We keep meeting labs that like our benchtop micro-CT scanner but won't have someone standing by to change samples all night. I want an automatic sample changer for it: a carousel with a lid, 24 places, that sits on the scanner's roof and swaps samples by itself. We build to order, about 40 a year. It's a premium option, so reliability and looks come before cost, but 40 a year have to carry whatever we spend up front. Samples run from pills to rock cores, up to 30 mm across, 60 mm long and 150 g. A full swap, old one back and any other one in, should take under 40 s. People must be able to load during a scan, see the state of every place at a glance, and never reach a powered drive. That display must stay right if they turn the carousel by hand. A power cut mustn't drop a sample.

The scanner is fixed. Measured from the stage's axis, the front wall's outer face is 102 mm forward. Its shielded hatch is 60 mm wide, centred, from 8 to 155 mm below the roof. The stage has a 12 mm bore, with its face 137 mm below the roof. Two 6 mm dowels stand 14 mm out of the roof, 82 mm behind the wall face, 82 mm left and 112 mm right of centre. Four M5 threads sit 17 and 241 mm behind that face, 110 mm left and 140 mm right. You get 24 V and 60 W, USB and a stop contact.

Keep it under 420 mm wide without plugs, no more than 170 mm out in front of the wall, and under a shelf 480 mm above the roof even when opened. One person lifts it on, so under 12 kg. Someone will lean on the open lid with 100 N, and someone will knock whatever hangs in front with 50 N.

## Design

**Getting from the roof to the stage**

The hatch is in the front wall and the samples are on the roof, so every sample has to come forward over the wall, go down outside it and go back in. That needs three powered motions: turn, lift and reach. The drop from the carousel's seats to the stage's seat comes out at 222.5 mm.

I put all 24 places on one circle of 290 mm. Neighbours are then 290 × sin 7.5° = 37.9 mm apart, which leaves 7.9 mm between two 30 mm samples. The ring is 321 mm over its lip, and the whole unit is 379 mm over its latch levers.

The tight limit is the 170 mm in front of the wall. The descending sample needs a shaft there, and I make it 46 mm clear. From the shaft to the stage the fork must travel about 130 mm. A single slide needs a rail as long as its travel plus its block, 130 + 45 = 175 mm. Even if 50 mm of that ran back beside the shaft, the other 125 mm would start 60 mm before the wall and stand out 185 mm. So the reach is a telescope. A screw moves a slider 65 mm, and a pinion on the slider rolls between a fixed rack and a rack under the fork, which moves the fork twice as far. The cover is then 93 mm deep and its front stands 153 mm before the wall.

**Holding a sample without power**

Each sample is waxed to a mount with a grooved foot. A gripper held shut by power would let go in a power cut, and any powered one would need a lead flexing with the reach. I use a plain fork instead: a 10.5 mm slot round a 10 mm neck, with two thin spring fingers closing behind it. The mount's spigot is a cone from 4.4 mm to a 5.96 mm land, so it finds a 6 mm seat from 0.8 mm off centre. An adapter with the same seat goes into the stage's 12 mm bore. There are two mounts: a thin pin for small samples, which keeps most of the metal away from the beam, and a cup for large ones.

The fork is 3.42 mm sheet. I size it for 90 N, above the 58 N at which the lift stalls on its set current. Lifted at the slot, it bends most across its front screw holes: 90 × 90 / (17.7 × 3.42² / 6) = 235 MPa. 6061 yields near 275 MPa, so the fork is 7075-T6, at about 500.

**The three drives**

*Carousel.* The samples alone are 3.6 kg × 0.145² = 0.076 kg m². With ring and mounts I take 0.11. Reaching 30 deg/s in 0.2 s needs 0.11 × 0.52 / 0.2 = 0.29 N m. A 42 mm stepper through a 20:120 toothed belt is rated at 1.2 N m on the ring, and one place is exactly 50 full steps. The hub runs on two 6805 bearings 44.5 mm apart, on a hollow stainless post that also brings up the lamps' lead.

*Lift.* A belt would drop the carriage in a power cut unless it had a brake. A Tr8x4 screw gives 0.071 × 2π × 0.52 / 0.004 = 58 N, against roughly 10 N of loaded carriage. A 2 mm lead would hold better but needs 1,200 rpm for 40 mm/s instead of 600. At 52% efficiency the 4 mm screw is not safely self-locking. The 10 N puts at most 10 × 0.004 / 2π = 6.4 mN m on the motor, and I rely on its detent and the screw's friction for that.

*Reach.* A 28 mm stepper with its own Tr5x2 screw gives the slider 24 N at stall and the fork 12 N, against guide drag and the light fingers.

With 90 N on the outstretched fork, its 9 mm guide carries 90 × 0.098 = 8.8 N m lengthwise and 1.4 across, together 10 of 18.6. The lift's screw pushes 223 mm in front of the fork's slot and 18 mm beside it, so the lift's 12 mm guide carries 90 × 0.223 = 20.1 N m lengthwise and 1.6 across, together 22 of 36.

**A lid that people lean on**

At 80° the lid's front would stand about 560 mm above the roof, through the shelf. I stop it at 30°, where the front has risen 210 mm, enough for both hands. Two torque hinges of 1.6 N m would have only 0.2 N m in hand over the lid's estimated 3 N m, and a pair a fifth weak would drop it on someone's fingers. I use two of 2.5 N m, which even a fifth weak give 4 N m, so the lid stays at any angle. A 100 N hand at the handle makes 100 × 0.384 = 38 N m, so two telescopic stays lock it open. At a 107 mm lever they take about 360 N between them. Lifting the lid a little further releases them.

A reed switch opens when the lid's front has risen about 6 mm. It is in series with the scanner's stop contact, and either one drops the relay that feeds all three motors. The 5 V side stays on. Two optical sensors a quarter of a place out of phase keep counting when a hand turns the ring, so 24 coloured lamps under clear fins stay with their samples.

**Making forty**

Nothing here pays for a mould or a press tool. The tray, bottom cover, shaft guard and lid panel are laser-cut and folded 5052, which asks for reliefs where bends meet. The base plate, column, slides and ring are milled 6061, with shoulders, grooves and dowels so that the racks and slides need no alignment by hand. Post, hub and mounts are turned. The 400 mm transfer cover, the grilles and the baffle are printed ASA. The panes are cast acrylic, annealed at 80 °C so that cemented and cut edges don't craze.

Motors, bearings, guides, screws, racks, belt, sensors, hinges and stays are bought. One 4 mm cable follows the lift in a loop of 32 mm radius, eight times its diameter. No lead flexes with the reach.

**Putting it together**

Post, hub, belt drive and controller go on the base plate. The transfer unit is built on the bench, dowelled to the base and braced by a buttress. The tray goes over it on six spacers, then the grilles, ring and lights, the bottom cover with its feet, the guard, and last the lid. The diffuser lies on three pins and lifts off with its cap, which opens the way to the lamps and, once their board is off, to the ring's screws from above.

**Check against the brief**

- 24 places: met.
- 30 × 60 mm, 150 g: met on the cup, 27 + 60 = 87 mm of the 105 mm that can be lifted under the shut lid. On a 62 mm pin only 43 mm is left, so long samples must use cups, of which there are 12. A ring full of them needs 12 more, which must be added to the set.
- Swap under 40 s: one transfer is 235.5 / 40 + 348 / 80 = 10.2 s. Two of them, half a turn at 6 s and the ramps make about 30 s, without the hatch's own time. To be tested.
- Width 379 mm of 420, stand-out 153 mm of 170, and 418 mm of 480 above the roof with the lid lifted to release the stays: met.
- Mass: the budget is 9 kg, and my estimate with guard, stays and samples is nearer 10.3 kg. Under 12 either way; to be weighed.
- 50 N knock at the cover's lower end: 50 × 259 / (28.5 × 7² / 6) = 56 MPa of 275 in the column. Met there; the printed cover and the joint to the base are to be tested.
- 100 N on the open lid: if one side rail took it all, it would see about 200 MPa of 275. Rails, stays and hinges are to be tested together.
- Power cut: the fork needs no power to hold the mount. Whether its light fingers keep 150 g in through a sudden stop, and whether the lift holds, is to be tested.
- Loading during a scan: met; the samples wait outside the shield, and the lid's switch cuts only the changer's own motors.
- Drives dead with the lid open: by the relay; the switch's opening point is to be tested. A welded reed or relay contact would leave them live, so the risk assessment must settle whether a second one is needed. With the lid shut, the 17 mm gap between grilles and deck would let a finger in toward the shaft. A slotted sill along each grille's front and fences at the sides leave slits of at most 8 mm, which let the air out but no finger in: met there. Beside the transfer cover it is missed: at its foot the front pane's notch is 105 mm wide round an 84 mm cover, which leaves 10.5 mm on each side, room for a slim finger to reach the fork. The notch must be narrowed there to the 93 mm it has above.
- Display after hand turning: met at each place. The count is good to 3.75°, but halfway between two places a fin stands over the wall between two lamps. Missed there; before release the ring needs a sprung detent that draws it to the nearest place. It must pull harder than the motor's own detent does through the belt, yet leave the motor enough torque to turn the ring. Its spring and notches have to be worked out for that, and tried.
- State at a glance: one lamp and fin for each place. The fins end 28 mm above the ring and may vanish behind 87 mm loads; a full ring has to be viewed, and the fins raised if they do.
- Supply: about 1.2 A at 24 V, 29 W of 60. Met.
- Scanner interfaces: a 6.02 mm hole and a 6.05 mm slot take the dowels, and four thumb screws the M5 threads. The tallest load and the slider pass the hatch 17 to 146 mm below the roof, inside its 8 to 155. Met.
- Reliability: not shown. The lift's nut, the looped cable and the fork's fingers need a life test, over a number of swaps that you must name.
- Cost: not costed. Parts, fixtures and trials must be quoted and spread over 40 a year before release.

Three compromises remain. The stronger hinges make the lid move more stiffly. The transfer unit hangs 244 mm below the feet, so off the scanner the changer by itself can only stand at a bench's edge, where a knock could send it to the floor. A stand of welded steel tube therefore comes in the box. It is 260 mm high, has the same dowels and M5 threads as the scanner's roof, and stands on two runners 600 mm long and 600 mm apart, which pass the transfer unit on either side. With the lid open its top is up to 418 + 260 = 678 mm above the bench, where a 50 N knock makes 50 × 0.68 = 34 N m. The changer's mass centre lies an estimated 280 mm from the nearest edge, so its own weight holds only 10 × 9.81 × 0.28 = 27 N m. The stand must therefore weigh at least 4 kg, which adds about 4 × 9.81 × 0.28 = 11 N m and makes 38. The large folded sheets need their edges broken by hand. The model doesn't have the ring's detent yet, and it shows the changer without its stand.

design.py (build123d, millimetres) builds the pieces and their assembly, and ends with product, the parts list, where each made piece names the folder of its shop programs. Its other words: bodies: what moves as one, the first standing still; joins: how the copies of a body hold; joints: a tree, each at 0 in the pose drawn; after: joints that move first; holds_by: the pair that keeps a setting, or hand, or load; stops: copies that meet at the end of a range; loops: pins that close a linkage; couples: gears, screws, belts and cables; cables: drawn only; order: each copy with the way it comes from, and how far; show: about six seconds of the product at work; stands: false if it is held, hung or bolted down; mounted: what a wall, door or bench holds; comes_out: pulls right out; prop: only held or worked on; bends: pressed aside as the other moves; part_of: the larger machine; in_place: wound, tied or threaded where it sits; carries: the load of its use; yearly: how many are made in a year; spec: the ratings, loads, sizes and flows of such a product; aside: pushed off its place meanwhile; drives: what moves each axis; tools: tool points with their payload; unit: two parts of one bought reducer or screw. Part 1 of 5:

FILE: design.py
"""For a benchtop micro-CT scanner: a carousel of 24 mounts under a clear lid
and a transfer unit (lift and reach) that carries the front mount down to the scanner's stage."""

import math
from functools import cache

from build123d import *


UP, DOWN, RIGHT, LEFT, BACK, FRONT = (0, 0, 1), (0, 0, -1), (1, 0, 0), (-1, 0, 0), (0, 1, 0), (0, -1, 0)
SIDES = (1, -1)  # right, left


def polar(radius, angle, z=0.0):
    return (radius * math.cos(math.radians(angle)), radius * math.sin(math.radians(angle)), z)


def bolt_circle(radius, count, first, z=0.0):
    return [polar(radius, first + 360 * k / count, z) for k in range(count)]


def grid(xs, ys, zs):
    return [(x, y, z) for x in xs for y in ys for z in zs]


def lifted(points, z):
    return [(p[0], p[1], z) for p in points]


def rail_holes(guide, length):
    """From the middle of a guide rail."""
    count = int((length - 10) // guide["pitch"]) + 1
    return [(k - (count - 1) / 2) * guide["pitch"] for k in range(count)]


# Metric threads and their holes
PITCH = {2: 0.4, 2.5: 0.45, 3: 0.5, 4: 0.7, 5: 0.8, 6: 1, 8: 1}
TAP_DRILL = {2: 1.6, 2.5: 2.05, 3: 2.5, 4: 3.3, 8: 7}
CLEARANCE = {2: 2.4, 2.5: 2.9, 3: 3.4, 4: 4.5, 5: 5.5}
SINK = {3: 6.72, 4: 8.96}  # ISO 10642 heads
COUNTERBORE = 6.35  # for ISO 4762 M3
WASHER_T = 0.5  # under a head that bears on plastic
CLINCH_HOLE = {3: 4.2, 6: 8.7}
SHORT_THREAD, THREAD, LONG_THREAD, PIN_DEPTH = 6, 7.5, 11.5, 6  # depths of blind holes
LEAD_IN, REAM_SPARE, TIGHT, FREE_FIT = 0.4, 0.6, 0.03, 0.02  # holes for pins are reamed under to press, over to slip
DOWEL_D, DOWEL_GRIP = 3, 5  # the transfer unit's dowels, and how deep they are pressed in
EDGE_BREAK, OPEN_EDGE, OPEN_RIM = 0.3, 10, 30  # on the large folded sheets; shorter edges lie in corner reliefs, and shorter rims under fasteners

# Tray. Heights count from the top of the deck, x and y from the carousel's axis.
DECK = 331  # above z = 0, which the transfer unit's lower end just reaches
SHEET, BEND_R = 2.28, 2.5
TRAY_HALF, TRAY_FRONT, TRAY_REAR, WALL_H = 178, -226, 194, 50
CHEEK_IN, WALL_IN = TRAY_HALF - SHEET, TRAY_REAR - SHEET
CORNER_RELIEF, CORNER_RELIEF_R = 6, 5  # in the deck, where the cheeks meet the rear wall
CHEEK_FRONT, LEDGE_Z, SLOPE_FOOT, SLOPE_TOP = -206, 25, -176, -160
LIP_HALF, LIP_DROP = 172.5, 11
NOTCH_HALF, NOTCH_DROP, PASSAGE_Y, PASSAGE_HALF = 52.5, 5, -220, 43.5
HUB_OPENING = 84
GRILLE_SCREWS = grid((-82, 116), (-192, -203), (0,))

# Plinth under the deck
PLINTH_LEFT, PLINTH_RIGHT = -97, 127
PLINTH_FRONT, PLINTH_REAR, PAN_SHEET, PAN_R = -180, 104, 1.21, 1.5
SPACER_H, BASE_T, BASE_INSET, HEAD_SUNK = 70, 6.35, 4, 0.35  # screw heads lie below the face that the bottom cover touches
BASE_TOP = -SHEET - SPACER_H
PLINTH_BOTTOM = BASE_TOP - BASE_T - PAN_SHEET
PAN_H = SPACER_H + BASE_T - 0.7
SPACERS = [(-80, -125, 0), (-80, 10, 0), (-80, 88, 0), (102, -110, 0), (110, 88, 0), (-14, -153, 0)]
FEET = [(side, edge, y) for side, edge in zip(SIDES, (PLINTH_RIGHT, PLINTH_LEFT)) for y in (-150, 74)]
FOOT_X, FOOT_W, FOOT_H, FOOT_FLOOR, FOOT_WELL = (-37, 23), 19, 7, 2.5, 8  # x counts outward from the plinth's side
FOOT_SCREWS, THUMB_SCREW, THUMB_SCREW_L = grid((-29, -13), (0,), (0,)), (13, 0, 0), 16  # DIN 464 M5 into the scanner's roof
DOCK_HOLE, DOCK_SLOT, DOCK_SLOT_PLAY = (-82, -85, 0), (112, -85, 0), 1.5  # for two ISO 2338 6 mm dowels that stand 14 out of the scanner's roof
DOCK_SENSOR, DOCK_THREAD, DOCK_DOWEL_D, DOCK_PORT = (-80, 48, 0), 8, 6, 10
BASE_WINDOWS = [(34, -103, 84, 48), (-47, -80, 44, 56), (26, 52, 52, 36), (89, 52, 44, 24), (92, -50, 44, 22)]  # x, y, width, depth
SCREEN_Y, SCREEN_HALF, BAY_Y, BAY_HALF = -169, 26, -165, 29  # the wall behind the passage, and the base's bay for it
REAR_SOCKETS, SOCKET_PORT = grid((45, 25), (100,), (32,)), 14  # supply and stop, over the base plate, and their ports in the cover
ANGLE_X, ANGLE_H, ANGLE_TOE, ANGLE_SCREWS = (7, 63), 44, 83, grid((13, 57), (88,), (0,))  # the sockets' bracket
PAN_GROMMET, GROMMET_THROAT = (86, PLINTH_REAR, PAN_H - 7.5), 6
GRILLE_FRONT, GRILLE_TOP, GRILLE_SLOPE, GRILLE_STEP_Y, GRILLE_WALL = -250, -19.7, 12, -233, 2
VENT_W, VENT_PITCH, VENT_REAR, VENT_FRONT, VENT_SHORT = 5, 8.45, -196, -222, -217
VENT_FIRST, VENT_COUNT, RIB_X = {1: 50, -1: -50}, {1: 8, -1: 4}, {1: 118, -1: -84}
GRILLE_POCKET, GRILLE_LIP, GRILLE_DIMPLE = (101, -226, 21.5, 13), -46, (87, -226)
RIB_W, SEAM_W, SEAM_DEPTH = 4.6, 0.8, 0.8
FENCE_FRONT, FENCE_TOP = -223, -10  # closes the passage's right side and the grilles' outer sides, up to a slit under the deck
SILL_Y, SILL_H, SILL_SLOT = (-224.5, -222.5), 11, (8.5, 0.5)  # keeps fingers out under the deck's lip; heights count from the grille's slope
EAR_W, EAR_NECK = 20, 14  # bears the unit's weight, if it is lifted by the grilles

# A1 spindle and belt drive. Heights count from the top of the base plate
BEARING_ID, BEARING_OD, BEARING_W = 25, 37, 7  # 6805
LOWER_BEARING, UPPER_BEARING, WAVE_H = 11.5, 56, 1.2
POST_FLANGE_D, POST_FLANGE_T, POST_PILOT, POST_PILOT_H, POST_SHOULDER = 50, 4, 20, 2, 28
POST_THREAD, POST_TIP_D, POST_BORE, POST_WIDE_BORE, POST_WIDE_H = 22, 20.5, 9.5, 14, 40  # M22 x 1
NUT_Z, NUT_D, NUT_H, NUT_RELIEF = UPPER_BEARING + BEARING_W + WAVE_H, 31.5, 6, 2
SPANNER_HOLES, SPANNER_D, SPANNER_DEPTH = bolt_circle(13.4, 2, 0, NUT_H), 2.5, 3
POST_SCREWS = bolt_circle(19.5, 4, 45)
CABLE_SLOT_W, CABLE_SLOT_L = 8, 54
BELT_PITCH, BIG_TEETH, SMALL_TEETH, BELT_W, BELT_T, PITCH_LINE = 2, 120, 20, 6, 0.63, 0.254  # GT2
BIG_R, SMALL_R = (teeth * BELT_PITCH / math.tau - PITCH_LINE for teeth in (BIG_TEETH, SMALL_TEETH))
GROOVE_R, GROOVE_DEPTH, TOOTH_TIP = 0.62, 0.76, 0.18  # GT2 groove: a round floor, and rounded tips that flare its mouth to 1.6
PULLEY_Z, PULLEY_T, PULLEY_BORE, DISC_T = 6.5, 7, 34, 0.46
BELT_Z, MOTOR_X = PULLEY_Z + PULLEY_T / 2, 83.9  # centres for a belt of 320
HUB_Z, HUB_D, HUB_PILOT, HUB_FLANGE_D, HUB_FLANGE_T = PULLEY_Z + PULLEY_T + DISC_T, 55, 40, 80, 6.5
PULLEY_SCREWS, PULLEY_THREAD = bolt_circle(23.5, 4, 45), 10
PULLEY_RECESS = PULLEY_Z + PULLEY_T - LOWER_BEARING + 0.2  # deeper than the hub's pilot, so that the screws clamp the slit disc
DISC_R, SLIT_DEPTH, FLAG_W, FLAG_H = 55, 5, 6, 2.5
POSITIONS, MOUNT_R = 24, 145
STEP = 360 / POSITIONS
INDEX_ANGLE, HOME_ANGLE = 180, 127.5
PHASE_ANGLE = INDEX_ANGLE + 3.25 * STEP  # a quarter of a step out of phase with the index, which gives the way that the ring turns
DISC_SENSORS = [(INDEX_ANGLE, DISC_R - 3.5), (HOME_ANGLE, DISC_R - 0.8), (PHASE_ANGLE, DISC_R - 3.5)]  # angle and radius of the prongs' tips
BRACKET_X, BRACKET_WALL, BRACKET_T, BRACKET_FOOT, BRACKET_SCREWS = (-16, -4), 6, 10, 32, grid((-10,), (17, 25), (0,))
RIM_GROOVE = (6.5, 4)  # width, depth
NEMA17, NEMA17_L, NEMA17_HOLES, NEMA11, NEMA11_L, NEMA11_HOLES, MOTOR_PILOT = 42.3, 40, 31, 28.2, 32, 23, 22
MOTOR_SHAFT, MOTOR_SHAFT_L, MOTOR_SEAT = 5, 20, MOTOR_PILOT + 0.05
PLATE_T, MOTOR_SPACER_H, MOTOR_POSTS = 3.04, 20, grid((-17, 19), (-28, 28), (0,))
NEMA17_SCREWS = bolt_circle(NEMA17_HOLES / math.sqrt(2), 4, 45)
NEMA11_SCREWS = bolt_circle(NEMA11_HOLES / math.sqrt(2), 4, 45)
SENSOR_T, SENSOR_L, SENSOR_EARS = 6, 12, grid((-9,), (0,), (-9, 9))  # slot sensor: holes behind its tips

# Carousel
RING_Z, RING_T, RING_D, RING_LIP_D, RING_LIP_T = 1.5, 6, 316, 321, 1.5
RING_TOP = RING_Z + RING_T
HUB_TOP = RING_Z - BASE_TOP
RING_PILOT, RING_PILOT_H, SEAT_D = 44, 3, 6  # seat 6 H8
RING_SCREWS, RING_DOWEL, RING_DOWEL_D = bolt_circle(33.5, 4, 45), polar(33.5, 0), 4
SPOKES, SPOKE_W, WINDOW_IN, WINDOW_OUT, SPOKE_FIRST = 6, 18, 46, 108, 82.5
SEATS = bolt_circle(MOUNT_R, POSITIONS, -90)
CONE_R, CONE_EDGE, CONE_H, CAP_D, CAP_H = 114, 1.5, 22, 125, 8.5
CONE_FOOT_R, CONE_FOOT_H, CONE_TOP_T, CONE_BORE, CAP_RECESS, CAP_RECESS_H, CAP_PILOT_H = 86, 9, 3.5, 90, 96, 6, 1.5
CONE_PINS, CONE_PIN_HOLE, CAP_SCREWS, CAP_THREAD = bolt_circle(91, 3, SPOKE_FIRST), (4.3, 6.5), bolt_circle(55, 3, SPOKE_FIRST), 5.3
FIN_T, FIN_ROOT, FIN_KNEE, FIN_TIP, FIN_TOP, FIN_NOSE = 3, 63, 69.5, 94, 28, 1.5
LAMP_R, FIN_TAB, FIN_TAB_Z, FIN_SLOT_W = 72, 11, 10.5, 3.2
BOARD_T, LIGHT_Z, LIGHT_D, LIGHT_HOLE = 1.6, 11.5, 155, POST_BORE  # the lead's plug passes the hole
POST_TOP = LIGHT_Z - BASE_TOP
LIGHT_SCREWS, BAFFLE_SCREWS, LIGHT_SOCKET = bolt_circle(7.5, 3, 30), bolt_circle(60, 3, 7.5), (0, -20, 0)
BAFFLE_ID, BAFFLE_H, BAFFLE_CELL, BAFFLE_BOSS_H = 131, 3.4, (8.4, 15), 8.6

# Mounts
FOOT_FLANGE_D, FOOT_FLANGE_T, NECK_D, NECK_H, TOP_FLANGE_D, TOP_FLANGE_T = 23, 2, 10, 7, 21, 1.5
GROOVE_TOP = FOOT_FLANGE_T + NECK_H
SPIGOT_D, SPIGOT_H, SPIGOT_LAND, SPIGOT_TIP = 5.96, 5, 1, 4.4  # a cone finds the seat; the land that centres the mount is too short to wedge at any tilt
PIN_D, PIN_L, PIN_TOP, CUP_D, CUP_TOP, WAX_WELL = 4, 60, 62, 17, 27, (8, 1)
ADAPTER_D, ADAPTER_H, ADAPTER_SHANK, ADAPTER_L = 28, 9, 12, 24
PIN_SEATS = (3, 6, 10, 13, 14, 16, 17, 18, 19, 20, 21, 22)  # counted from the front, toward the right
CUP_SEATS = (1, 2, 4, 5, 7, 8, 9, 11, 12, 15, 23)

# Transfer unit. x and y count from the middle of its rear face, heights from the deck.
TOWER_Y, TOWER_HALF, TOWER_DEPTH, TOWER_BULGE, TOWER_CORNER, TOWER_TOP, TOWER_EDGE, TOWER_BLEND = -227, 42, 93, 6, 6, 68.5, 2, 3
TOWER_BOTTOM, COVER_WALL, COVER_ROOF, BACK_T, BACK_R, BACK_WING = -331, 2, 2.5, 1.52, 1.6, 30
WINDOW_X, WINDOW_TOP, LEAD_GAP = (-13, 27), 35, (33.5, -50, 4)  # in the tower's back: for the reach, and beside it for the leads
GUARD_TOP, GUARD_FLOOR, GUARD_LAP, HATCH_HALF, HATCH_Z = PLINTH_BOTTOM - 1, -308, 16, 30, (-242, -95)  # the guard, and its opening before the scanner's hatch
# Both slides count from the stage. Under it the fork drops free of the upper flange, and a buffer stops it 1.1 short of the lower one; no working place lies on a buffer.
# The tallest load that can be lifted under the shut lid, 105 with its mount, goes in 16 below the dock's face, and the passage takes 46 across at any angle.
LIFT_UNDER, LIFT_DROP, LIFT_CLEAR, LIFT_OVER = 2, 222.5, 6.5, 1.6
LIFT_TRAVEL, LIFT_TOP = LIFT_UNDER + LIFT_DROP + LIFT_CLEAR + LIFT_OVER, LIFT_DROP + LIFT_CLEAR
# The reach is a telescope: its screw moves the slider, whose pinion rolls between two racks and moves the fork twice as far. Travels are the slider's.
# The fork's 130 mm take a mount from the passage to a stage whose axis lies 102 behind the outer face of the scanner's wall.
REACH_TRAVEL, FORK_IN, REACH_BEYOND, REACH_OVER = 65, 34, 1, 0.5
REACH_OUT = REACH_TRAVEL - REACH_BEYOND
FORK_OUT = FORK_IN + 2 * REACH_OUT
REACH_BACK, REACH_AT_SEAT = REACH_OUT - REACH_OVER, (TOWER_Y + FORK_OUT + MOUNT_R) / 2
STAGE_Z = RING_TOP - LIFT_DROP
FORK_LOW = STAGE_Z + GROOVE_TOP - LIFT_UNDER
COLUMN_OUT, COLUMN_T, COLUMN_FRONT, COLUMN_TOP, COLUMN_KNEE, COLUMN_BOTTOM, COLUMN_LEG = COVER_WALL - TOWER_HALF, 9, -75, 63, -255, -281, -36
COLUMN_IN, COLUMN_MID, COLUMN_BAR = COLUMN_OUT + COLUMN_T, COLUMN_OUT + COLUMN_T / 2, 9
TAB_END, TAB_KNEE, TAB_TOP, CHANNEL_Z, CHANNEL_W, CHANNEL_DEPTH = 97, 42, -9, -24, 12, 4.5  # the tab closes the passage's left side under the deck
MGN12 = dict(width=12, high=8, pitch=25, sunk=4.5, block=(27, 45.4), over=13, gap=3, holes=(20, 20), thread=3.5)  # long block H, static moment 36 N m
MGN9 = dict(width=9, high=6.5, pitch=20, sunk=3.5, block=(20, 39.9), over=10, gap=2, holes=(15, 16), thread=3)  # long block H, static moment 18.6 N m
LIFT_RAIL_Y, LIFT_RAIL_L, RAIL_SEAT, BLOCK_Z = -19, 280, 2, 6  # the block's middle lies over the top of the fork
LIFT_RAIL_X, LIFT_RAIL_MID = COLUMN_IN - RAIL_SEAT, FORK_LOW + BLOCK_Z + LIFT_TRAVEL / 2
LIFT_RAIL_SCREWS = [(LIFT_RAIL_X, LIFT_RAIL_Y, LIFT_RAIL_MID + z) for z in rail_holes(MGN12, LIFT_RAIL_L)]
SCREW_X, SCREW_Y, LIFT_LEAD, LIFT_SCREW_TOP = -18, -61, 4, 36
THRUST_Z, THRUST_T, THRUST_W, THRUST_END, THRUST_OD, THRUST_FLANGE, THRUST_WIDTH = -249, 8, 28, -8.5, 13, 1.1, 5  # F686
THRUST_SEAT = THRUST_OD - 0.01  # a light press; the flanges and the locknut hold the bearings
THRUST_SHIM = THRUST_T + 2 * (THRUST_FLANGE - THRUST_WIDTH)  # between the inner rings, picked to leave 0.02 of float: the locknut's force passes by the balls
THRUST_SCREWS, THRUST_SINK = grid((COLUMN_OUT,), (SCREW_Y - 10, SCREW_Y + 10), (THRUST_Z + THRUST_T / 2,)), 3.3
THRUST_DOWELS, THRUST_GRIP = grid((COLUMN_IN,), (SCREW_Y - 4, SCREW_Y + 4), (THRUST_Z + THRUST_T / 2,)), 4
COUPLING_Z, COUPLING_L, COUPLING_SCREWS, FOOTPLATE_T = -276, 20, grid((8,), (0,), (3.5, 16.5)), 6
FOOTPLATE_SCREWS, FOOTPLATE_DOWELS = grid((COLUMN_MID,), (-12, -25), (COLUMN_BOTTOM,)), grid((COLUMN_MID,), (-5.5, -32), (COLUMN_BOTTOM,))
TAB_SCREWS, TAB_DOWELS = grid((COLUMN_MID,), (59, 89), (BASE_TOP,)), grid((COLUMN_MID,), (69, 79), (BASE_TOP,))
BUTTRESS_Y, BUTTRESS_T, BUTTRESS_W, BUTTRESS_H, BUTTRESS_SHOULDER = 59, 12, 42, 38, 14
BUTTRESS_SCREWS, BUTTRESS_FOOT_SCREWS = grid((0,), (0,), (21, 32)), grid((-12, -34), (0,), (0,))  # from the corner between tab and base plate
BACK_SCREWS = grid((COLUMN_MID,), (0,), (50, 2, -120, -185, -247)) + [(-20, 0, COLUMN_BOTTOM - FOOTPLATE_T / 2)]
COVER_SCREWS, ROOF_SCREW = grid((TOWER_HALF,), (-9,), (-98.5, -259)), (28, 0, 61)
SWITCH_X, SWITCH_Z, SWITCH_PITCH, SWITCH_T = 31, 37, 14, 4  # the lid's reed switch, 12 from the magnet in the crossbar: it opens when the lid's front has risen 6
# Lift carriage: heights count from the top of the fork
BLOCK_FACE, CARRIER_H, FLAG_X, FLAG_Y, FLAG_OUT = LIFT_RAIL_X + MGN12["over"], 28, -27.5, -46, 10
BLOCK_SCREWS = grid((0,), (LIFT_RAIL_Y - 10, LIFT_RAIL_Y + 10), (BLOCK_Z - 10, BLOCK_Z + 10))
SADDLE_DOWELS = grid((0,), (LIFT_RAIL_Y, -48), (14,))
NUT_BORE, NUT_FLANGE_T = 10.6, 3.5  # the nut is aligned to its screw, then clamped
LIFT_NUT_SCREWS = [(SCREW_X + x, SCREW_Y + y, BLOCK_Z - CARRIER_H / 2) for x, y, _ in bolt_circle(8, 4, 45)]
BUFFER_D, BUFFER_L, BUFFER_PIN, BUFFER_TYRE, FLAG_D, FLAG_ENTRY = 10, 15, 6, 6.5, 3, 4  # the tyre stands over the rail's end, and meets the solid part of the block
LIFT_BUFFERS = [(LIFT_RAIL_X, LIFT_RAIL_Y, FORK_LOW + BLOCK_Z + up + way * (MGN12["block"][1] + BUFFER_D) / 2) for way, up in ((-1, 0), (1, LIFT_TRAVEL))]
LIMIT_TIPS = [FORK_LOW + BLOCK_Z + up + way * (CARRIER_H / 2 + FLAG_OUT - FLAG_ENTRY) for way, up in ((-1, 0), (1, LIFT_TRAVEL))]
LIMIT_SCREWS = [(COLUMN_IN, FLAG_Y + z, tip + way * x) for tip, way in zip(LIMIT_TIPS, (1, -1)) for x, _, z in SENSOR_EARS]
SADDLE_X, SADDLE_FACE, SADDLE_FRONT, SADDLE_BACK, SADDLE_REAR, SADDLE_TOP, SADDLE_BOTTOM, SADDLE_SINK = -6, 0, -80, -4.5, 53, 34, -66, 3
SADDLE_NOTCH, SADDLE_ARM, SADDLE_BAND = (-23, -11), -23, -47.5  # the pinion's notch, the top of the arm behind it, and the edge over the motor
REACH_RAIL_Y, REACH_RAIL_Z, REACH_RAIL_L, REACH_SEAT, STOP_Y, STOP_Z, STOP_D, STOP_L = -7.5, -39, 113, 1, -30, -57, 6, 12
REACH_RAIL_X = SADDLE_FACE - REACH_SEAT
REACH_RAIL_SCREWS = [(REACH_RAIL_X, REACH_RAIL_Y - y, REACH_RAIL_Z) for y in rail_holes(MGN12, REACH_RAIL_L)]
REACH_X, REACH_Z, REACH_BRACKET_Y, REACH_LEAD, REACH_SCREW_L = 18.5, -75, -49, 2, 85
REACH_BRACKET_SCREWS = grid(((SADDLE_X + SADDLE_FACE) / 2,), (REACH_BRACKET_Y,), (-62, -54))
REACH_SENSOR, SENSOR_THREAD = (6, SADDLE_FRONT - SENSOR_T / 2, -21.5), 4.8
REACH_SENSOR_SCREWS = [(REACH_SENSOR[0] + x, SADDLE_FRONT, REACH_SENSOR[2] + z) for x, _, z in SENSOR_EARS]
FORK_SENSOR_T = 5.5
FORK_SENSOR_SCREW = (-FORK_SENSOR_T / 2, -10, 6)  # on the saddle, so that its lead doesn't flex; it sees the mount when the fork is drawn back
JUNCTION_Y, JUNCTION_Z, JUNCTION_SIZE, JUNCTION_HOLES, JUNCTION_STANDOFF = -56, 21, (48, 26), grid((-19, 19), (6.5,), (0,)), 5
JUNCTION_POSTS = [(SADDLE_FACE, JUNCTION_Y + u, JUNCTION_Z + v) for u, v, _ in JUNCTION_HOLES]
# The carriage's cable hangs in a loop of 8 diameters' radius, between a clamp on the tower's wing and one on a post over the reach motor
CABLE_D, LOOP_R, CLAMP_WALL, CLAMP_EAR, CLAMP_POST = 4, 32, 0.8, 7.5, 25
WING_X, CLAMP_RISE = TOWER_HALF - COVER_WALL - BACK_T, CABLE_D / 2 + CLAMP_WALL
LOOP_X, LOOP_MOVING = WING_X - CLAMP_RISE, REACH_BRACKET_Y - PLATE_T - CLAMP_POST - CLAMP_RISE
LOOP_FIXED = LOOP_MOVING + 2 * LOOP_R
FIXED_CLAMP, MOVING_CLAMP = (WING_X, LOOP_FIXED - CLAMP_EAR, -120), (LOOP_X - CLAMP_EAR, REACH_BRACKET_Y, REACH_Z + 24)
# Fork: y counts from the middle of its slot
FORK_T, FORK_HALF, FORK_SLOT, FORK_TIP, FORK_HEEL, FORK_TAIL, FORK_SHANK = 3.42, 11, 10.5, 7, -37, -119, (1, 25.5)
FORK_RAIL_X, FORK_BLOCK_Y = 15, -98
FORK_SCREWS = [(FORK_RAIL_X + x * MGN9["holes"][0] / 2, FORK_BLOCK_Y + y * MGN9["holes"][1] / 2, 0) for x in SIDES for y in SIDES]
# Each finger gives 0.35 N/mm and opens 0.55 over the neck. That pushes a mount with 0.14 N, two fifths of what tips the lightest, an empty cup.
SPRING_T, FINGER_X, FINGER_W, FINGER_ROOT, DETENT_R, DETENT_ANGLE, DETENT_PRELOAD = 0.46, 6, 0.8, -29.5, 1.5, 19, 0.2
SPRING_SCREWS = grid((-6, 6), (-33,), (0,))
# Slider: y counts as on the lift carriage, with the reach drawn back to its stop
SLIDER_IN, SLIDER_OUT, SLIDER_BAR, SLIDER_CHIN, SLIDER_WEB, SLIDER_LEG, SLIDER_SINK, CARRIAGE_Y = 7, 22, (-86, 22), -24.5, 32, (-45, -37), 5, -40
SLIDER_X, SLIDER_SHOULDER = REACH_RAIL_X + MGN12["over"], REACH_RAIL_Z + MGN12["block"][0] / 2
SLIDER_SCREWS = grid((SLIDER_OUT,), (CARRIAGE_Y - 10, CARRIAGE_Y + 10), (REACH_RAIL_Z - 10, REACH_RAIL_Z + 10))
FORK_RAIL_Y, FORK_RAIL_Z, FORK_RAIL_L = -31.5, -FORK_T - MGN9["over"], 107
FORK_RAIL_SCREWS = [(FORK_RAIL_X, FORK_RAIL_Y - y, FORK_RAIL_Z) for y in rail_holes(MGN9, FORK_RAIL_L)]
REACH_NUT_SCREWS, REACH_NUT_FLANGE_T, NUT_GROOVE_W = grid((REACH_X,), (SLIDER_LEG[1],), (REACH_Z - 7.5, REACH_Z + 7.5)), 3, 8.4
NUT_GROOVE_DEPTH = SLIDER_OUT - REACH_X + NUT_GROOVE_W / 2
REACH_FLAG, REACH_FLAG_GRIP = (SLIDER_IN, REACH_SENSOR[1] + 0.5, REACH_SENSOR[2]), 5.5
# Pinion and racks; each rack runs on for three teeth past the working place
MODULE, PRESSURE_ANGLE, BACKLASH, PINION_TEETH, PINION_W, PINION_BORE, PINION_PLAY, PINION_THREAD = 0.5, 20, 0.05, 18, 8, 4, 0.05, 4
RACK_W, RACK_H, RACK_TEETH, RACK_SPARE, RACK_SEAT, RACK_THREAD, RACK_DOWEL_D, RACK_DOWEL_GRIP, FORK_RACK_HOLE = 4, 10, 46, 3, 2.5, 6, 2, 5, 2.2
TOOTH_PITCH, PINION_R = math.pi * MODULE, MODULE * PINION_TEETH / 2
PINION = (SLIDER_IN, -16, -FORK_T - RACK_H + MODULE - PINION_R)
FIXED_RACK = (SADDLE_FACE - RACK_SEAT, PINION[1] + REACH_OUT - (RACK_TEETH - RACK_SPARE) * TOOTH_PITCH, PINION[2] - PINION_R + MODULE - RACK_H)  # its left front corner, on its back
FORK_RACK = (FORK_RAIL_X - MGN9["block"][0] / 2 - RACK_W, PINION[1] + REACH_OUT - FORK_OUT - RACK_SPARE * TOOTH_PITCH, -FORK_T)
FIXED_RACK_SCREWS = grid((SADDLE_X,), (-10, 44), (FIXED_RACK[2] + 4,))
FORK_RACK_SCREWS, FORK_DOWELS = (grid((FORK_RACK[0] + RACK_W / 2,), ys, (0,)) for ys in ((FORK_BLOCK_Y, -60), (-113, -52)))

# Boards; all. Sockets: x, y, pins. Only those with 2 pins carry 24 V, each in a series of its own (lid PH, stop XH, supply VH), and each motor has a size of its own.
CONTROLLER_XY, CONTROLLER_SIZE, CONTROLLER_STANDOFF = (33, -103), (114, 74), 8
CONTROLLER_HOLES = grid((-53, 53), (-33, 33), (0,))
CONTROLLER_SOCKETS = {"index": (-42, 32, 3), "phase": (-50, 22, 3), "home": (-32, 32, 3), "light": (-22, 32, 3), "dock": (-12, 32, 3), "usb": (6, 32, 5), "lid": (19, 32, 2),
                      "top": (-42, -32, 3), "bottom": (-32, -32, 3), "seat": (-22, -32, 3), "carriage": (-4, -32, 8), "lift": (18, -32, 4), "carousel": (40, -32, 6)}
POWER_SOCKET, SOCKET_H = (38, 30, 0), 8
POWER_PINS = grid((POWER_SOCKET[0] - 1.98, POWER_SOCKET[0] + 1.98), (POWER_SOCKET[1] + 0.55,), (0,))  # JST VH
STOP_HEADER, XH_PITCH, XH_DEPTH, XH_H = (27.5, 32, 0), 2.5, 5.75, 9.8  # JST XH, with its plug in it
STOP_PINS = grid((STOP_HEADER[0] - XH_PITCH / 2, STOP_HEADER[0] + XH_PITCH / 2), (STOP_HEADER[1] + 0.55,), (0,))
JUNCTION_SOCKETS = {"carriage": (0, 6.5, 8), "reach home": (-12, -6.5, 3), "reach": (0, -6.5, 4), "fork": (12, -6.5, 3)}
USB_Y, USB_Z, USB_EARS = 145, 12, 29
HOUSING_X, HOUSING_Y, HOUSING_H, HOUSING_WALL = 153, (118, 172), 21, 1.6
HOUSING_SCREWS, LEAD_HOLE, LEAD_HOLE_D = grid((157,), (122, 168), (0,)), (163, USB_Y, 0), 10

# Lid, as it lies shut
LID_OPEN, HINGE_X, HINGE_Y, HINGE_Z, HINGE_W, HINGE_R, LEAF_T, STUD_PITCH = 30, 142, 195, 45, 26, 6, 3.5, 16
STUD_Z = {"tray": 30, "lid": 61.5}
LID_HALF, LID_TOP, PANE_T, LID_FRONT, RAIL_T, RAIL_TOP = 177.5, 122.5, 3, -222, 3.04, 63
RAIL_IN, PANE_UNDER = LID_HALF - RAIL_T, LID_TOP - PANE_T
PANEL_BOTTOM, PANEL_FLANGE, PANEL_LEDGE, GUSSET_TOP, GUSSET_Y = 53, 18, 11.5, 84, 172  # the ledge under the top pane
PANEL_SCREWS, PANE_SCREWS, PANE_HOLE = grid((LID_HALF,), (182,), (60, 77)), grid((LID_HALF,), (182,), (100,)), 4
PANE_BOTTOM, PANE_NOTCH, PANE_STEP = 3.5, (46.5, 71), (52.5, 19)
BAR_Z, BAR_H, BAR_T, BAR_END, BAR_END_W, RELIEF_HALF, RELIEF_H, RELIEF_R = 29, 10, 7, 16, 12, 35.5, 4, 9
BAR_MID = BAR_Z + BAR_H / 2
BAR_SCREWS, BAR_THREAD = grid((LID_HALF,), (LID_FRONT + 4.5, LID_FRONT + 12), (BAR_MID,)), 8
HANDLE_X, HANDLE_L, HANDLE_H, HANDLE_DEPTH, HANDLE_BAR, HANDLE_LEG, HANDLE_PITCH, HANDLE_EDGE, HANDLE_END = 104, 102, 9, 22, 5, 11.5, 90, 0.8, 3
HANDLE_XS = [side * HANDLE_X + end * HANDLE_PITCH / 2 for side in SIDES for end in SIDES]
STAY_X, STAY_FOOT, STAY_HEAD, STAY_BAR, STAY_SLEEVE = 167.85, (82, 17), (-50, 33), 118, 119
STAY_OVER = 3  # stroke beyond the locked place, which trips the pawl
STAY_FOOT_SCREWS, STAY_HEAD_SCREWS = grid((160.5,), (74, 90), (0,)), grid((RAIL_IN,), (-62, -38), (56,))
LATCH_Y, LATCH_Z, LATCH_TRAVEL, LATCH_SCREWS, STEADY_SCREWS = -128, 31, 18, (-8, 16), grid((-28,), (-8.5, 8.5), (0,))
LEVER_Y, LEVER_H, LEVER_T, LEVER_EDGE, THUMB_Y, THUMB_W, THUMB_H, THUMB_SLOPE = (-48, 50), 34, 5, 1, (-24, 28), 31, 6.5, 30
BOLT_Y, BOLT_H, BOLT_T, BOLT_PAD, TONGUE, TONGUE_W, KEEPER_Y = (-44, 24), 28, 5.5, 2, (-14, 22), 8, -185.5
LATCH_WASHER, WASHER_SEAT, LATCH_PLAY, TONGUE_PLAY = (4, 8.8), (8.2, 0.8), 0.5, 0.6  # the plays allow for the powder coat
KEEPER_D, MAGNET_SEAT, MAGNET_L = 4, 4.1, 4


# ---------------------------------------------------------------- shared features

def outline(points, plane=Plane.XY):
    """A face through (x, y) or (x, y, corner radius) points."""
    corners, ends = [Vector(p[0], p[1]) for p in points], []
    for k, (point, corner) in enumerate(zip(points, corners)):
        radius = point[2] if len(point) > 2 else 0
        before, after = (corners[k - 1] - corner).normalized(), (corners[(k + 1) % len(corners)] - corner).normalized()
        half = math.radians(before.get_angle(after)) / 2
        back = radius / math.tan(half) if radius else 0
        middle = corner + (before + after).normalized() * (radius / math.sin(half) - radius) if radius else None
        ends.append((corner + before * back, middle, corner + after * back))
    with BuildSketch(plane) as face:
        with BuildLine():
            for k, (start, middle, end) in enumerate(ends):
                if (start - ends[k - 1][2]).length > 1e-6:
                    Line(ends[k - 1][2], start)
                if middle is not None:
                    ThreePointArc(start, middle, end)
        make_face()
    return face.sketch


def rectangle(x0, x1, y0, y1, radius=0, plane=Plane.XY):
    return outline([(x0, y0, radius), (x1, y0, radius), (x1, y1, radius), (x0, y1, radius)], plane)


def slot(start, end, width, plane=Plane.XY):
    with BuildSketch(plane) as face:
        SlotCenterPoint((Vector(start) + Vector(end)) / 2, end, width)
    return face.sketch


def symmetric(points):
    """The right half of an outline, completed by its mirror image."""
    return points + [(-p[0], *p[1:]) for p in reversed(points)]


def side_plane(x):
    """y to the right and z up, at this x."""
    return Plane.YZ.offset(x)


def front_plane(y):
    """x to the right and z up, at this y."""
    return Plane.XZ.offset(-y)


def block(xs, ys, zs, mode=Mode.ADD):
    extrude(rectangle(*xs, *ys, plane=Plane.XY.offset(min(zs))), abs(zs[1] - zs[0]), dir=UP, mode=mode)


def turn(profile, mode=Mode.ADD):
    """Revolves (radius, z) points about the z axis."""
    revolve(outline(profile, Plane.XZ), Axis.Z, mode=mode)


def rod(start, way, diameter, length, mode=Mode.ADD):
    with BuildSketch(Plane(start, z_dir=way)) as section:
        Circle(diameter / 2)
    extrude(section.sketch, length, mode=mode)


def fold(start, end, out, up, thickness, radius):
    """A 90 degree bend on the line from start to end of a sheet's inner face: the sheet runs 'out' and turns 'up'."""
    with BuildSketch(Plane(Vector(start) + Vector(up) * radius, x_dir=out, z_dir=Vector(out).cross(Vector(up)))) as section:
        Circle(radius + thickness)
        Circle(radius, mode=Mode.SUBTRACT)
        Rectangle(radius + thickness, radius + thickness, align=(Align.MIN, Align.MAX), mode=Mode.INTERSECT)
    run = Vector(end) - Vector(start)
    extrude(section.sketch, run.length, dir=run.normalized())


def break_rim(sheet, thickness):
    """Breaks the outline, vents and openings of a folded sheet on both its faces; the small holes stay sharp for their studs and clinch nuts."""
    cut = [face for face in sheet.faces() if any(abs(edge.length - thickness) < 1e-4 for edge in face.edges())]
    cut_edges = {edge for face in cut for edge in face.edges()}
    rims = [wire for face in sheet.faces() if face not in cut for wire in face.wires() if wire.length > OPEN_RIM]
    chamfer([edge for wire in rims for edge in wire.edges() if edge in cut_edges and edge.length > OPEN_EDGE], EDGE_BREAK)


def facing(way, points, frame=Location()):
    return [frame * Plane(point, z_dir=way).location for point in points]


def holes(shape, way, points):
    """Sinks a hole of this shape at each point of the face that looks this way."""
    with BuildPart() as tool:
        turn([(0, 0), *shape, (0, shape[-1][1])] if shape[-1][0] else [(0, 0), *shape])
    with Locations(*facing(way, points)):
        add(tool.part, mode=Mode.SUBTRACT)


def plain(diameter, depth):
    return [(diameter / 2, 0), (diameter / 2, -depth)]


def drill_point(diameter, depth):
    return [(diameter / 2, -depth), (0, -depth - diameter / 2 / math.tan(math.radians(59)))]


def drilled_depth(size, depth):
    return depth + 3 * PITCH[size]


def tapped(size, depth):
    return plain(size, depth) + [(TAP_DRILL[size] / 2, -depth)] + drill_point(TAP_DRILL[size], drilled_depth(size, depth))


def reamed(diameter, depth):
    """Blind, with a lead-in."""
    pilot = round(diameter - 0.2, 1)
    return [(diameter / 2 + LEAD_IN, 0), (diameter / 2, -LEAD_IN), (diameter / 2, -depth), (pilot / 2, -depth)] + drill_point(pilot, depth + REAM_SPARE)


def seat(diameter, depth):
    """Through, with a lead-in."""
    return [(diameter / 2 + LEAD_IN, 0), (diameter / 2, -LEAD_IN), (diameter / 2, -depth)]


def countersunk(size, depth, sunk=0):
    mouth, shank = SINK[size] / 2 + sunk, CLEARANCE[size] / 2
    return [(mouth, 0), (shank, shank - mouth), (shank, -depth)]


def counterbored(sunk, depth):
    return plain(COUNTERBORE, sunk) + [(CLEARANCE[3] / 2, -sunk), (CLEARANCE[3] / 2, -depth)]


def mirrored(points):
    return [(side * x, y, z) for side in SIDES for x, y, z in points]


def shifted(points, x=0, y=0, z=0):
    return [(p[0] + x, p[1] + y, p[2] + z) for p in points]


def at_x(points, x):
    return [(x, p[1], p[2]) for p in points]


def at_y(points, y):
    return [(p[0], y, p[2]) for p in points]


def hinge_studs(which):
    return [(side * HINGE_X + end * STUD_PITCH / 2, WALL_IN, STUD_Z[which]) for side in SIDES for end in SIDES]


DISC_SENSOR_AT = [Rot(0, 0, angle + 180) * Pos(-radius, 0, 0) for angle, radius in DISC_SENSORS]
BRACKET_POSTS = [tuple((at * Pos(point)).position) for at in DISC_SENSOR_AT for point in BRACKET_SCREWS]
CONTROLLER_POSTS = shifted(CONTROLLER_HOLES, *CONTROLLER_XY)
SWITCH_STUDS = grid((SWITCH_X,), (0,), (SWITCH_Z - SWITCH_PITCH / 2, SWITCH_Z + SWITCH_PITCH / 2))
USB_SCREWS = grid((TRAY_HALF,), (USB_Y - USB_EARS / 2, USB_Y + USB_EARS / 2), (USB_Z,))
BASE_TAB_SCREWS, BASE_TAB_DOWELS = (shifted(points, y=TOWER_Y, z=-BASE_TOP) for points in (TAB_SCREWS, TAB_DOWELS))
BASE_BUTTRESS_SCREWS = shifted(BUTTRESS_FOOT_SCREWS, COLUMN_OUT, TOWER_Y + BUTTRESS_Y)
BASE_SUNK_SCREWS = lifted(SPACERS + POST_SCREWS + BASE_TAB_SCREWS + BASE_BUTTRESS_SCREWS, -BASE_T)
BASE_SMALL_THREADS = shifted(MOTOR_POSTS, MOTOR_X) + BRACKET_POSTS + CONTROLLER_POSTS + ANGLE_SCREWS
BASE_FOOT_SCREWS = [(edge + side * x, y, 0) for side, edge, y in FEET for x, _, _ in FOOT_SCREWS]
TAB_CROSS_SCREWS = shifted(BUTTRESS_SCREWS, COLUMN_IN, BUTTRESS_Y, BASE_TOP)


# ---------------------------------------------------------------- tray and plinth

def make_tray(deburred=True):
    """Deck, cheeks, rear wall and turned-down front edge from one blank. The wall laps the cheeks' ends, which take the hinges' pull"""
    bend = SHEET + BEND_R
    side, rear, front, relief = TRAY_HALF - bend, TRAY_REAR - bend, TRAY_FRONT + bend, CORNER_RELIEF
    end = (TONGUE_W + TONGUE_PLAY) / 2
    latch_slot = (LATCH_Y - LATCH_TRAVEL + TONGUE[0] + end, LATCH_Z), (LATCH_Y + TONGUE[1] - end, LATCH_Z)
    with BuildPart() as tray:
        extrude(outline(symmetric([(LIP_HALF, front), (LIP_HALF, CHEEK_FRONT), (side, CHEEK_FRONT), (side, rear - relief), (side - relief, rear - relief, CORNER_RELIEF_R),
                                   (side - relief, rear)])), SHEET, dir=DOWN)
        cheek = [(CHEEK_FRONT, BEND_R), (rear - relief, BEND_R), (WALL_IN - 0.3, BEND_R + 5), (WALL_IN - 0.3, WALL_H), (SLOPE_TOP, WALL_H, 4), (SLOPE_FOOT, LEDGE_Z, 2), (CHEEK_FRONT, LEDGE_Z, 2)]
        for way in SIDES:
            fold((way * side, CHEEK_FRONT, 0), (way * side, rear - relief, 0), (way, 0, 0), UP, SHEET, BEND_R)
            extrude(outline(cheek, side_plane(way * CHEEK_IN)), SHEET, dir=(way, 0, 0))
            extrude(slot(*latch_slot, TONGUE_W + TONGUE_PLAY, side_plane(way * CHEEK_IN)), SHEET, dir=(way, 0, 0), mode=Mode.SUBTRACT)
        fold((relief - side, rear, 0), (side - relief, rear, 0), BACK, UP, SHEET, BEND_R)
        near, far, floor = HINGE_X - HINGE_W / 2 - 0.5, HINGE_X + HINGE_W / 2 + 0.5, HINGE_Z - HINGE_R - 0.5
        wall = [(side - relief, BEND_R), (TRAY_HALF, BEND_R + 5), (TRAY_HALF, WALL_H, 1), (far, WALL_H), (far, floor, 1), (near, floor, 1), (near, WALL_H)]
        extrude(outline(symmetric(wall), front_plane(WALL_IN)), SHEET, dir=BACK)
        for way in SIDES:
            fold((way * NOTCH_HALF, front, -SHEET), (way * LIP_HALF, front, -SHEET), FRONT, DOWN, SHEET, BEND_R)
            lip = [(NOTCH_HALF, -bend), (LIP_HALF, -bend), (LIP_HALF, -LIP_DROP, 2), (PASSAGE_HALF, -LIP_DROP), (PASSAGE_HALF, -NOTCH_DROP), (NOTCH_HALF, -NOTCH_DROP)]
            extrude(outline([(way * p[0], *p[1:]) for p in lip], front_plane(TRAY_FRONT)), SHEET, dir=BACK)
        # The passage through which a mount goes down
        block((-NOTCH_HALF, NOTCH_HALF), (front, PASSAGE_Y + 12), (-SHEET, 0), Mode.SUBTRACT)
        holes(plain(2 * NOTCH_HALF - 1, SHEET), UP, [(0, PASSAGE_Y, 0)])
        extrude(rectangle(USB_Y - 5, USB_Y + 5, USB_Z - 4.5, USB_Z + 4.5, 0.5, side_plane(CHEEK_IN)), SHEET, dir=RIGHT, mode=Mode.SUBTRACT)
        for diameter, points in ((HUB_OPENING, [(0, 0, 0)]), (4, SPACERS), (CLINCH_HOLE[6], SEATS[:1]), (CLEARANCE[3], GRILLE_SCREWS + HOUSING_SCREWS),
                                 (CLINCH_HOLE[3], mirrored(STAY_FOOT_SCREWS)), (LEAD_HOLE_D, [LEAD_HOLE])):
            holes(plain(diameter, SHEET), UP, points)
        holes(plain(3, SHEET), FRONT, hinge_studs("tray"))
        holes(plain(CLEARANCE[3], SHEET), RIGHT, USB_SCREWS)
        if deburred:
            break_rim(tray, SHEET)
    return tray.part


def dock_slot():
    x, y, _ = DOCK_SLOT
    return slot((x - DOCK_SLOT_PLAY, y), (x + DOCK_SLOT_PLAY, y), DOCK_DOWEL_D + 0.05)


def make_base_plate():
    """Carries the spindle, the carousel motor, the controller and the transfer unit. A hole and a slot take the scanner's dowels"""
    left, right, front, rear = PLINTH_LEFT + BASE_INSET, PLINTH_RIGHT - BASE_INSET, PLINTH_FRONT + BASE_INSET, PLINTH_REAR - BASE_INSET
    with BuildPart() as plate:
        extrude(outline([(left, front, 4), (-BAY_HALF, front, 2), (-BAY_HALF, BAY_Y, 5), (BAY_HALF, BAY_Y, 5), (BAY_HALF, front, 2), (right, front, 4), (right, rear, 4), (left, rear, 4)]), BASE_T, dir=DOWN)
        for x, y, width, depth in BASE_WINDOWS:
            extrude(rectangle(x - width / 2, x + width / 2, y - depth / 2, y + depth / 2, 8), BASE_T, dir=DOWN, mode=Mode.SUBTRACT)
        holes(seat(POST_PILOT, BASE_T), UP, [(0, 0, 0)])
        extrude(slot((0, 0), (0, -CABLE_SLOT_L), CABLE_SLOT_W), BASE_T, dir=DOWN, mode=Mode.SUBTRACT)
        holes(countersunk(4, BASE_T, HEAD_SUNK), DOWN, BASE_SUNK_SCREWS)
        holes(seat(DOWEL_D - TIGHT, BASE_T), UP, BASE_TAB_DOWELS)
        holes(seat(DOCK_DOWEL_D + FREE_FIT, BASE_T), DOWN, lifted([DOCK_HOLE], -BASE_T))
        extrude(dock_slot(), BASE_T, dir=DOWN, mode=Mode.SUBTRACT)
        chamfer(plate.edges(Select.LAST).group_by(Axis.Z)[0], LEAD_IN)
        for diameter, points in ((3, BASE_SMALL_THREADS), (4, BASE_FOOT_SCREWS), (DOCK_THREAD, [DOCK_SENSOR])):
            holes(plain(diameter, BASE_T), UP, points)
    return plate.part


def make_bottom_cover(deburred=True):
    """A pan that closes the plinth; z = 0 is its floor"""
    bend, relief = PAN_SHEET + PAN_R, 2
    left, right, front, rear = PLINTH_LEFT + bend, PLINTH_RIGHT - bend, SCREEN_Y + bend, PLINTH_REAR - bend
    screen = (-SCREEN_HALF, SCREEN_HALF)
    with BuildPart() as pan:
        extrude(outline([(left, PLINTH_FRONT), (screen[0] - relief, PLINTH_FRONT), (screen[0] - relief, front + 1), (screen[0], front + 1), (screen[0], front), (screen[1], front),
                         (screen[1], front + 1), (screen[1] + relief, front + 1), (screen[1] + relief, PLINTH_FRONT), (right, PLINTH_FRONT), (right, rear - relief),
                         (right - relief, rear - relief), (right - relief, rear), (left + relief, rear), (left + relief, rear - relief), (left, rear - relief)]), PAN_SHEET, dir=DOWN)
        wall = [(PLINTH_FRONT, PAN_R), (rear - relief, PAN_R), (PLINTH_REAR - PAN_SHEET - 0.3, PAN_R + 3), (PLINTH_REAR - PAN_SHEET - 0.3, PAN_H), (PLINTH_FRONT, PAN_H)]
        for way, edge in ((-1, left), (1, right)):
            fold((edge, PLINTH_FRONT, 0), (edge, rear - relief, 0), (way, 0, 0), UP, PAN_SHEET, PAN_R)
            extrude(outline(wall, side_plane(edge + way * PAN_R)), PAN_SHEET, dir=(way, 0, 0))
        fold((left + relief, rear, 0), (right - relief, rear, 0), BACK, UP, PAN_SHEET, PAN_R)
        extrude(outline([(left + relief, PAN_R), (right - relief, PAN_R), (right + 1.2, PAN_R + 3), (right + 1.2, PAN_H), (left - 1.2, PAN_H), (left - 1.2, PAN_R + 3)],
                        front_plane(rear + PAN_R)), PAN_SHEET, dir=BACK)
        # A keyhole, so that the cover comes off and leaves the leads in place
        x, y, z = PAN_GROMMET
        holes(plain(LEAD_HOLE_D, PAN_SHEET), BACK, [PAN_GROMMET])
        block((x - GROMMET_THROAT / 2, x + GROMMET_THROAT / 2), (y - PAN_SHEET, y), (z, PAN_H), Mode.SUBTRACT)
        fold((screen[0], front, 0), (screen[1], front, 0), FRONT, UP, PAN_SHEET, PAN_R)
        extrude(outline([(screen[0], PAN_R), (screen[1], PAN_R), (screen[1], PAN_H, 2), (screen[0], PAN_H, 2)], front_plane(SCREEN_Y)), PAN_SHEET, dir=BACK)
        for k in range(8):  # air inlet
            x = left + 16 + k * VENT_PITCH
            extrude(slot((x, 20), (x, 56), VENT_W, front_plane(PLINTH_REAR)), PAN_SHEET, dir=FRONT, mode=Mode.SUBTRACT)
        holes(plain(SOCKET_PORT, PAN_SHEET), BACK, at_y(shifted(REAR_SOCKETS, z=BASE_T), PLINTH_REAR))
        for diameter, points in ((CLEARANCE[4], BASE_FOOT_SCREWS), (DOCK_PORT, [DOCK_HOLE, DOCK_SLOT, DOCK_SENSOR])):
            holes(plain(diameter, PAN_SHEET), UP, points)
        if deburred:
            break_rim(pan, PAN_SHEET)
    return pan.part

def make_dock_foot():
    """Clamps the bottom cover, and stands out of the plinth for the thumb screw that holds the unit down on the scanner"""
    with BuildPart() as foot:
        extrude(rectangle(*FOOT_X, -FOOT_W / 2, FOOT_W / 2, 5), FOOT_H, dir=DOWN)
        holes(plain(FOOT_WELL, FOOT_H - FOOT_FLOOR), DOWN, lifted(FOOT_SCREWS, -FOOT_H))
        holes(plain(CLEARANCE[4], FOOT_H), UP, FOOT_SCREWS)
        holes(plain(CLEARANCE[5], FOOT_H), UP, [THUMB_SCREW])
    return foot.part


def make_socket_bracket():
    """Holds the rear sockets on the base plate, so that no lead is tied to the bottom cover"""
    (left, right), face, bend = ANGLE_X, REAR_SOCKETS[0][1], BACK_T + BACK_R
    with BuildPart() as bracket:
        extrude(outline([(left, ANGLE_TOE, 2), (right, ANGLE_TOE, 2), (right, face - bend), (left, face - bend)]), BACK_T, dir=UP)
        fold((left, face - bend, BACK_T), (right, face - bend, BACK_T), BACK, UP, BACK_T, BACK_R)
        extrude(outline([(left, bend), (right, bend), (right, ANGLE_H, 4), (left, ANGLE_H, 4)], front_plane(face)), BACK_T, dir=FRONT)
        holes(plain(8.2, BACK_T), BACK, REAR_SOCKETS)
        holes(plain(CLEARANCE[3], BACK_T), DOWN, ANGLE_SCREWS)
    return bracket.part


def grille_z(y):
    return GRILLE_TOP + (y - PLINTH_FRONT) * math.tan(math.radians(GRILLE_SLOPE))


def grille(side):
    """The slotted nose of the plinth on one side of the transfer unit; it hangs from the deck by an ear."""
    outer, inner, rear = {1: PLINTH_RIGHT, -1: PLINTH_LEFT}[side], side * (TOWER_HALF + 1), PLINTH_FRONT - 0.3
    rib, screws = RIB_X[side], [p for p in GRILLE_SCREWS if p[0] * side > 0]
    flank = rib - side * RIB_W / 2

    def wedge(x0, x1, y0, y1, over, under, mode=Mode.ADD):
        low = [(y1, grille_z(y1) + under), (y0, grille_z(y0) + under)] if under > -20 else [(y1, under), (y0, under)]
        extrude(outline([(y0, grille_z(y0) + over), (y1, grille_z(y1) + over), *low], side_plane(min(x0, x1))), abs(x1 - x0), dir=RIGHT, mode=mode)

    with BuildPart() as nose:
        wedge(inner, outer, GRILLE_FRONT, rear, 0, PLINTH_BOTTOM)
        wedge(inner + side * GRILLE_WALL, outer - side * GRILLE_WALL, GRILLE_FRONT + GRILLE_WALL, rear, -4.5, PLINTH_BOTTOM + GRILLE_WALL, Mode.SUBTRACT)
        wedge(inner, outer, rear - GRILLE_WALL, rear, -1, GRILLE_LIP)
        wedge(inner, flank, GRILLE_FRONT, GRILLE_STEP_Y, 1, -2, Mode.SUBTRACT)
        wedge(flank, flank + side * RIB_W, GRILLE_STEP_Y - 5, rear, 1.5, -1)
        wedge(flank - side * SEAM_W, flank, GRILLE_STEP_Y, VENT_REAR, 1, -SEAM_DEPTH, Mode.SUBTRACT)
        for k in range(VENT_COUNT[side]):
            x = VENT_FIRST[side] + side * k * VENT_PITCH
            wedge(x - VENT_W / 2, x + VENT_W / 2, VENT_SHORT if k > 4 else VENT_FRONT, VENT_REAR, 1, -6, Mode.SUBTRACT)
        if side > 0:
            x, y, width, depth = GRILLE_POCKET
            wedge(x - width / 2, x + width / 2, y - depth / 2 - 1, y + depth / 2, 1, -2, Mode.SUBTRACT)
            wedge(inner + 2, rib - 3, GRILLE_STEP_Y - 5, GRILLE_STEP_Y - 2, 0.5, -3)
            rod((*GRILLE_DIMPLE, grille_z(GRILLE_DIMPLE[1]) + 1), DOWN, 2, 1 + SEAM_DEPTH, Mode.SUBTRACT)
        fence = [(FENCE_FRONT, grille_z(FENCE_FRONT) - 1), (FENCE_FRONT, FENCE_TOP, 2), (rear, FENCE_TOP), (rear, grille_z(rear) - 1)]
        extrude(outline(fence, side_plane(outer)), GRILLE_WALL, dir=(-side, 0, 0))
        if side > 0:
            extrude(outline(fence, side_plane(inner)), GRILLE_WALL, dir=RIGHT)
        wedge(inner, outer, *SILL_Y, SILL_H, -3)
        for k in range(VENT_COUNT[side]):
            x = VENT_FIRST[side] + side * k * VENT_PITCH
            wedge(x - VENT_W / 2, x + VENT_W / 2, SILL_Y[0] - 1, SILL_Y[1] + 1, *SILL_SLOT, Mode.SUBTRACT)
        ear = [(rear, -SHEET), (screws[1][1] - 5, -SHEET), (screws[1][1] - 5, -10), (rear - EAR_NECK, -14), (rear - EAR_NECK, grille_z(rear - EAR_NECK) - 3), (rear, grille_z(rear) - 3)]
        extrude(outline(ear, side_plane(screws[0][0] - EAR_W / 2)), EAR_W, dir=RIGHT)
        holes(plain(4, 6), UP, lifted(screws, -SHEET))
    return nose.part


def make_right_grille():
    return grille(1)


def make_left_grille():
    return grille(-1)


def make_socket_housing():
    """Covers the USB socket and its lead, which goes down through the deck."""
    (front, rear), edge, ((x, near, _), (_, far, _)), boss = HOUSING_Y, CHEEK_IN - 0.3, HOUSING_SCREWS, 3.5
    with BuildPart() as housing:
        extrude(outline([(edge, front), (edge, rear), (HOUSING_X, rear, 5), (HOUSING_X, front, 5)]), HOUSING_H, dir=UP)
        chamfer(housing.edges().group_by(Axis.Z)[-1].filter_by_position(Axis.X, 0, edge - 1), HOUSING_WALL)
        chamfer(housing.edges().group_by(Axis.Z)[0].group_by(Axis.X)[-1], BEND_R)
        block((HOUSING_X + HOUSING_WALL, edge), (near + boss, far - boss), (0, HOUSING_H - HOUSING_WALL), Mode.SUBTRACT)
        block((x + boss, edge), (front + HOUSING_WALL, rear - HOUSING_WALL), (0, HOUSING_H - HOUSING_WALL), Mode.SUBTRACT)
        holes(plain(2.3, 9), DOWN, HOUSING_SCREWS)
    return housing.part


def make_latch_slider():
    """The bright slide outside the cheek; x runs rearward, z outward."""
    with BuildPart() as slider:
        extrude(rectangle(*LEVER_Y, -LEVER_H / 2, LEVER_H / 2, 4), LEVER_T, dir=UP)
        chamfer(slider.edges().group_by(Axis.Z)[-1], LEVER_EDGE)
        extrude(slot((THUMB_Y[0], 0), (THUMB_Y[1], 0), THUMB_W, Plane.XY.offset(LEVER_T)), THUMB_H, taper=90 - THUMB_SLOPE)
        holes(tapped(3, THREAD), DOWN, grid(LATCH_SCREWS, (0,), (0,)))
    return slider.part


def make_latch_bolt():
    """Inside the cheek: its tongue runs in the cheek's slot and its notch takes the lid's keeper pin.
    A screw in the lower hole of its nose keeps the nose off the lid's rail."""
    (nose, tail), half, notch = BOLT_Y, BOLT_H / 2, 2.3
    with BuildPart() as bolt:
        extrude(outline([(tail, -half, 3), (tail, half, 3), (nose, half, 4), (nose, notch + 1), (nose + 2, notch), (nose + 8, notch, 2), (nose + 8, -notch, 2), (nose + 2, -notch), (nose, -notch - 1), (nose, -half, 4)]), BOLT_T, dir=UP)
        extrude(outline([(tail, -half, 3), (tail, half, 3), (TONGUE[0], half), (TONGUE[0], -half)], Plane.XY.offset(BOLT_T)), BOLT_PAD, dir=UP)
        extrude(slot((TONGUE[0] + TONGUE_W / 2, 0), (TONGUE[1] - TONGUE_W / 2, 0), TONGUE_W, Plane.XY.offset(BOLT_T + BOLT_PAD)), SHEET + LATCH_PLAY, dir=UP)
        holes(plain(*WASHER_SEAT), UP, [(*LATCH_WASHER, BOLT_T + BOLT_PAD)])
        holes(plain(CLEARANCE[3], BOLT_T + BOLT_PAD + SHEET + LATCH_PLAY), DOWN, grid(LATCH_SCREWS, (0,), (0,)))
        holes(plain(3, BOLT_T), DOWN, STEADY_SCREWS)
    return bolt.part
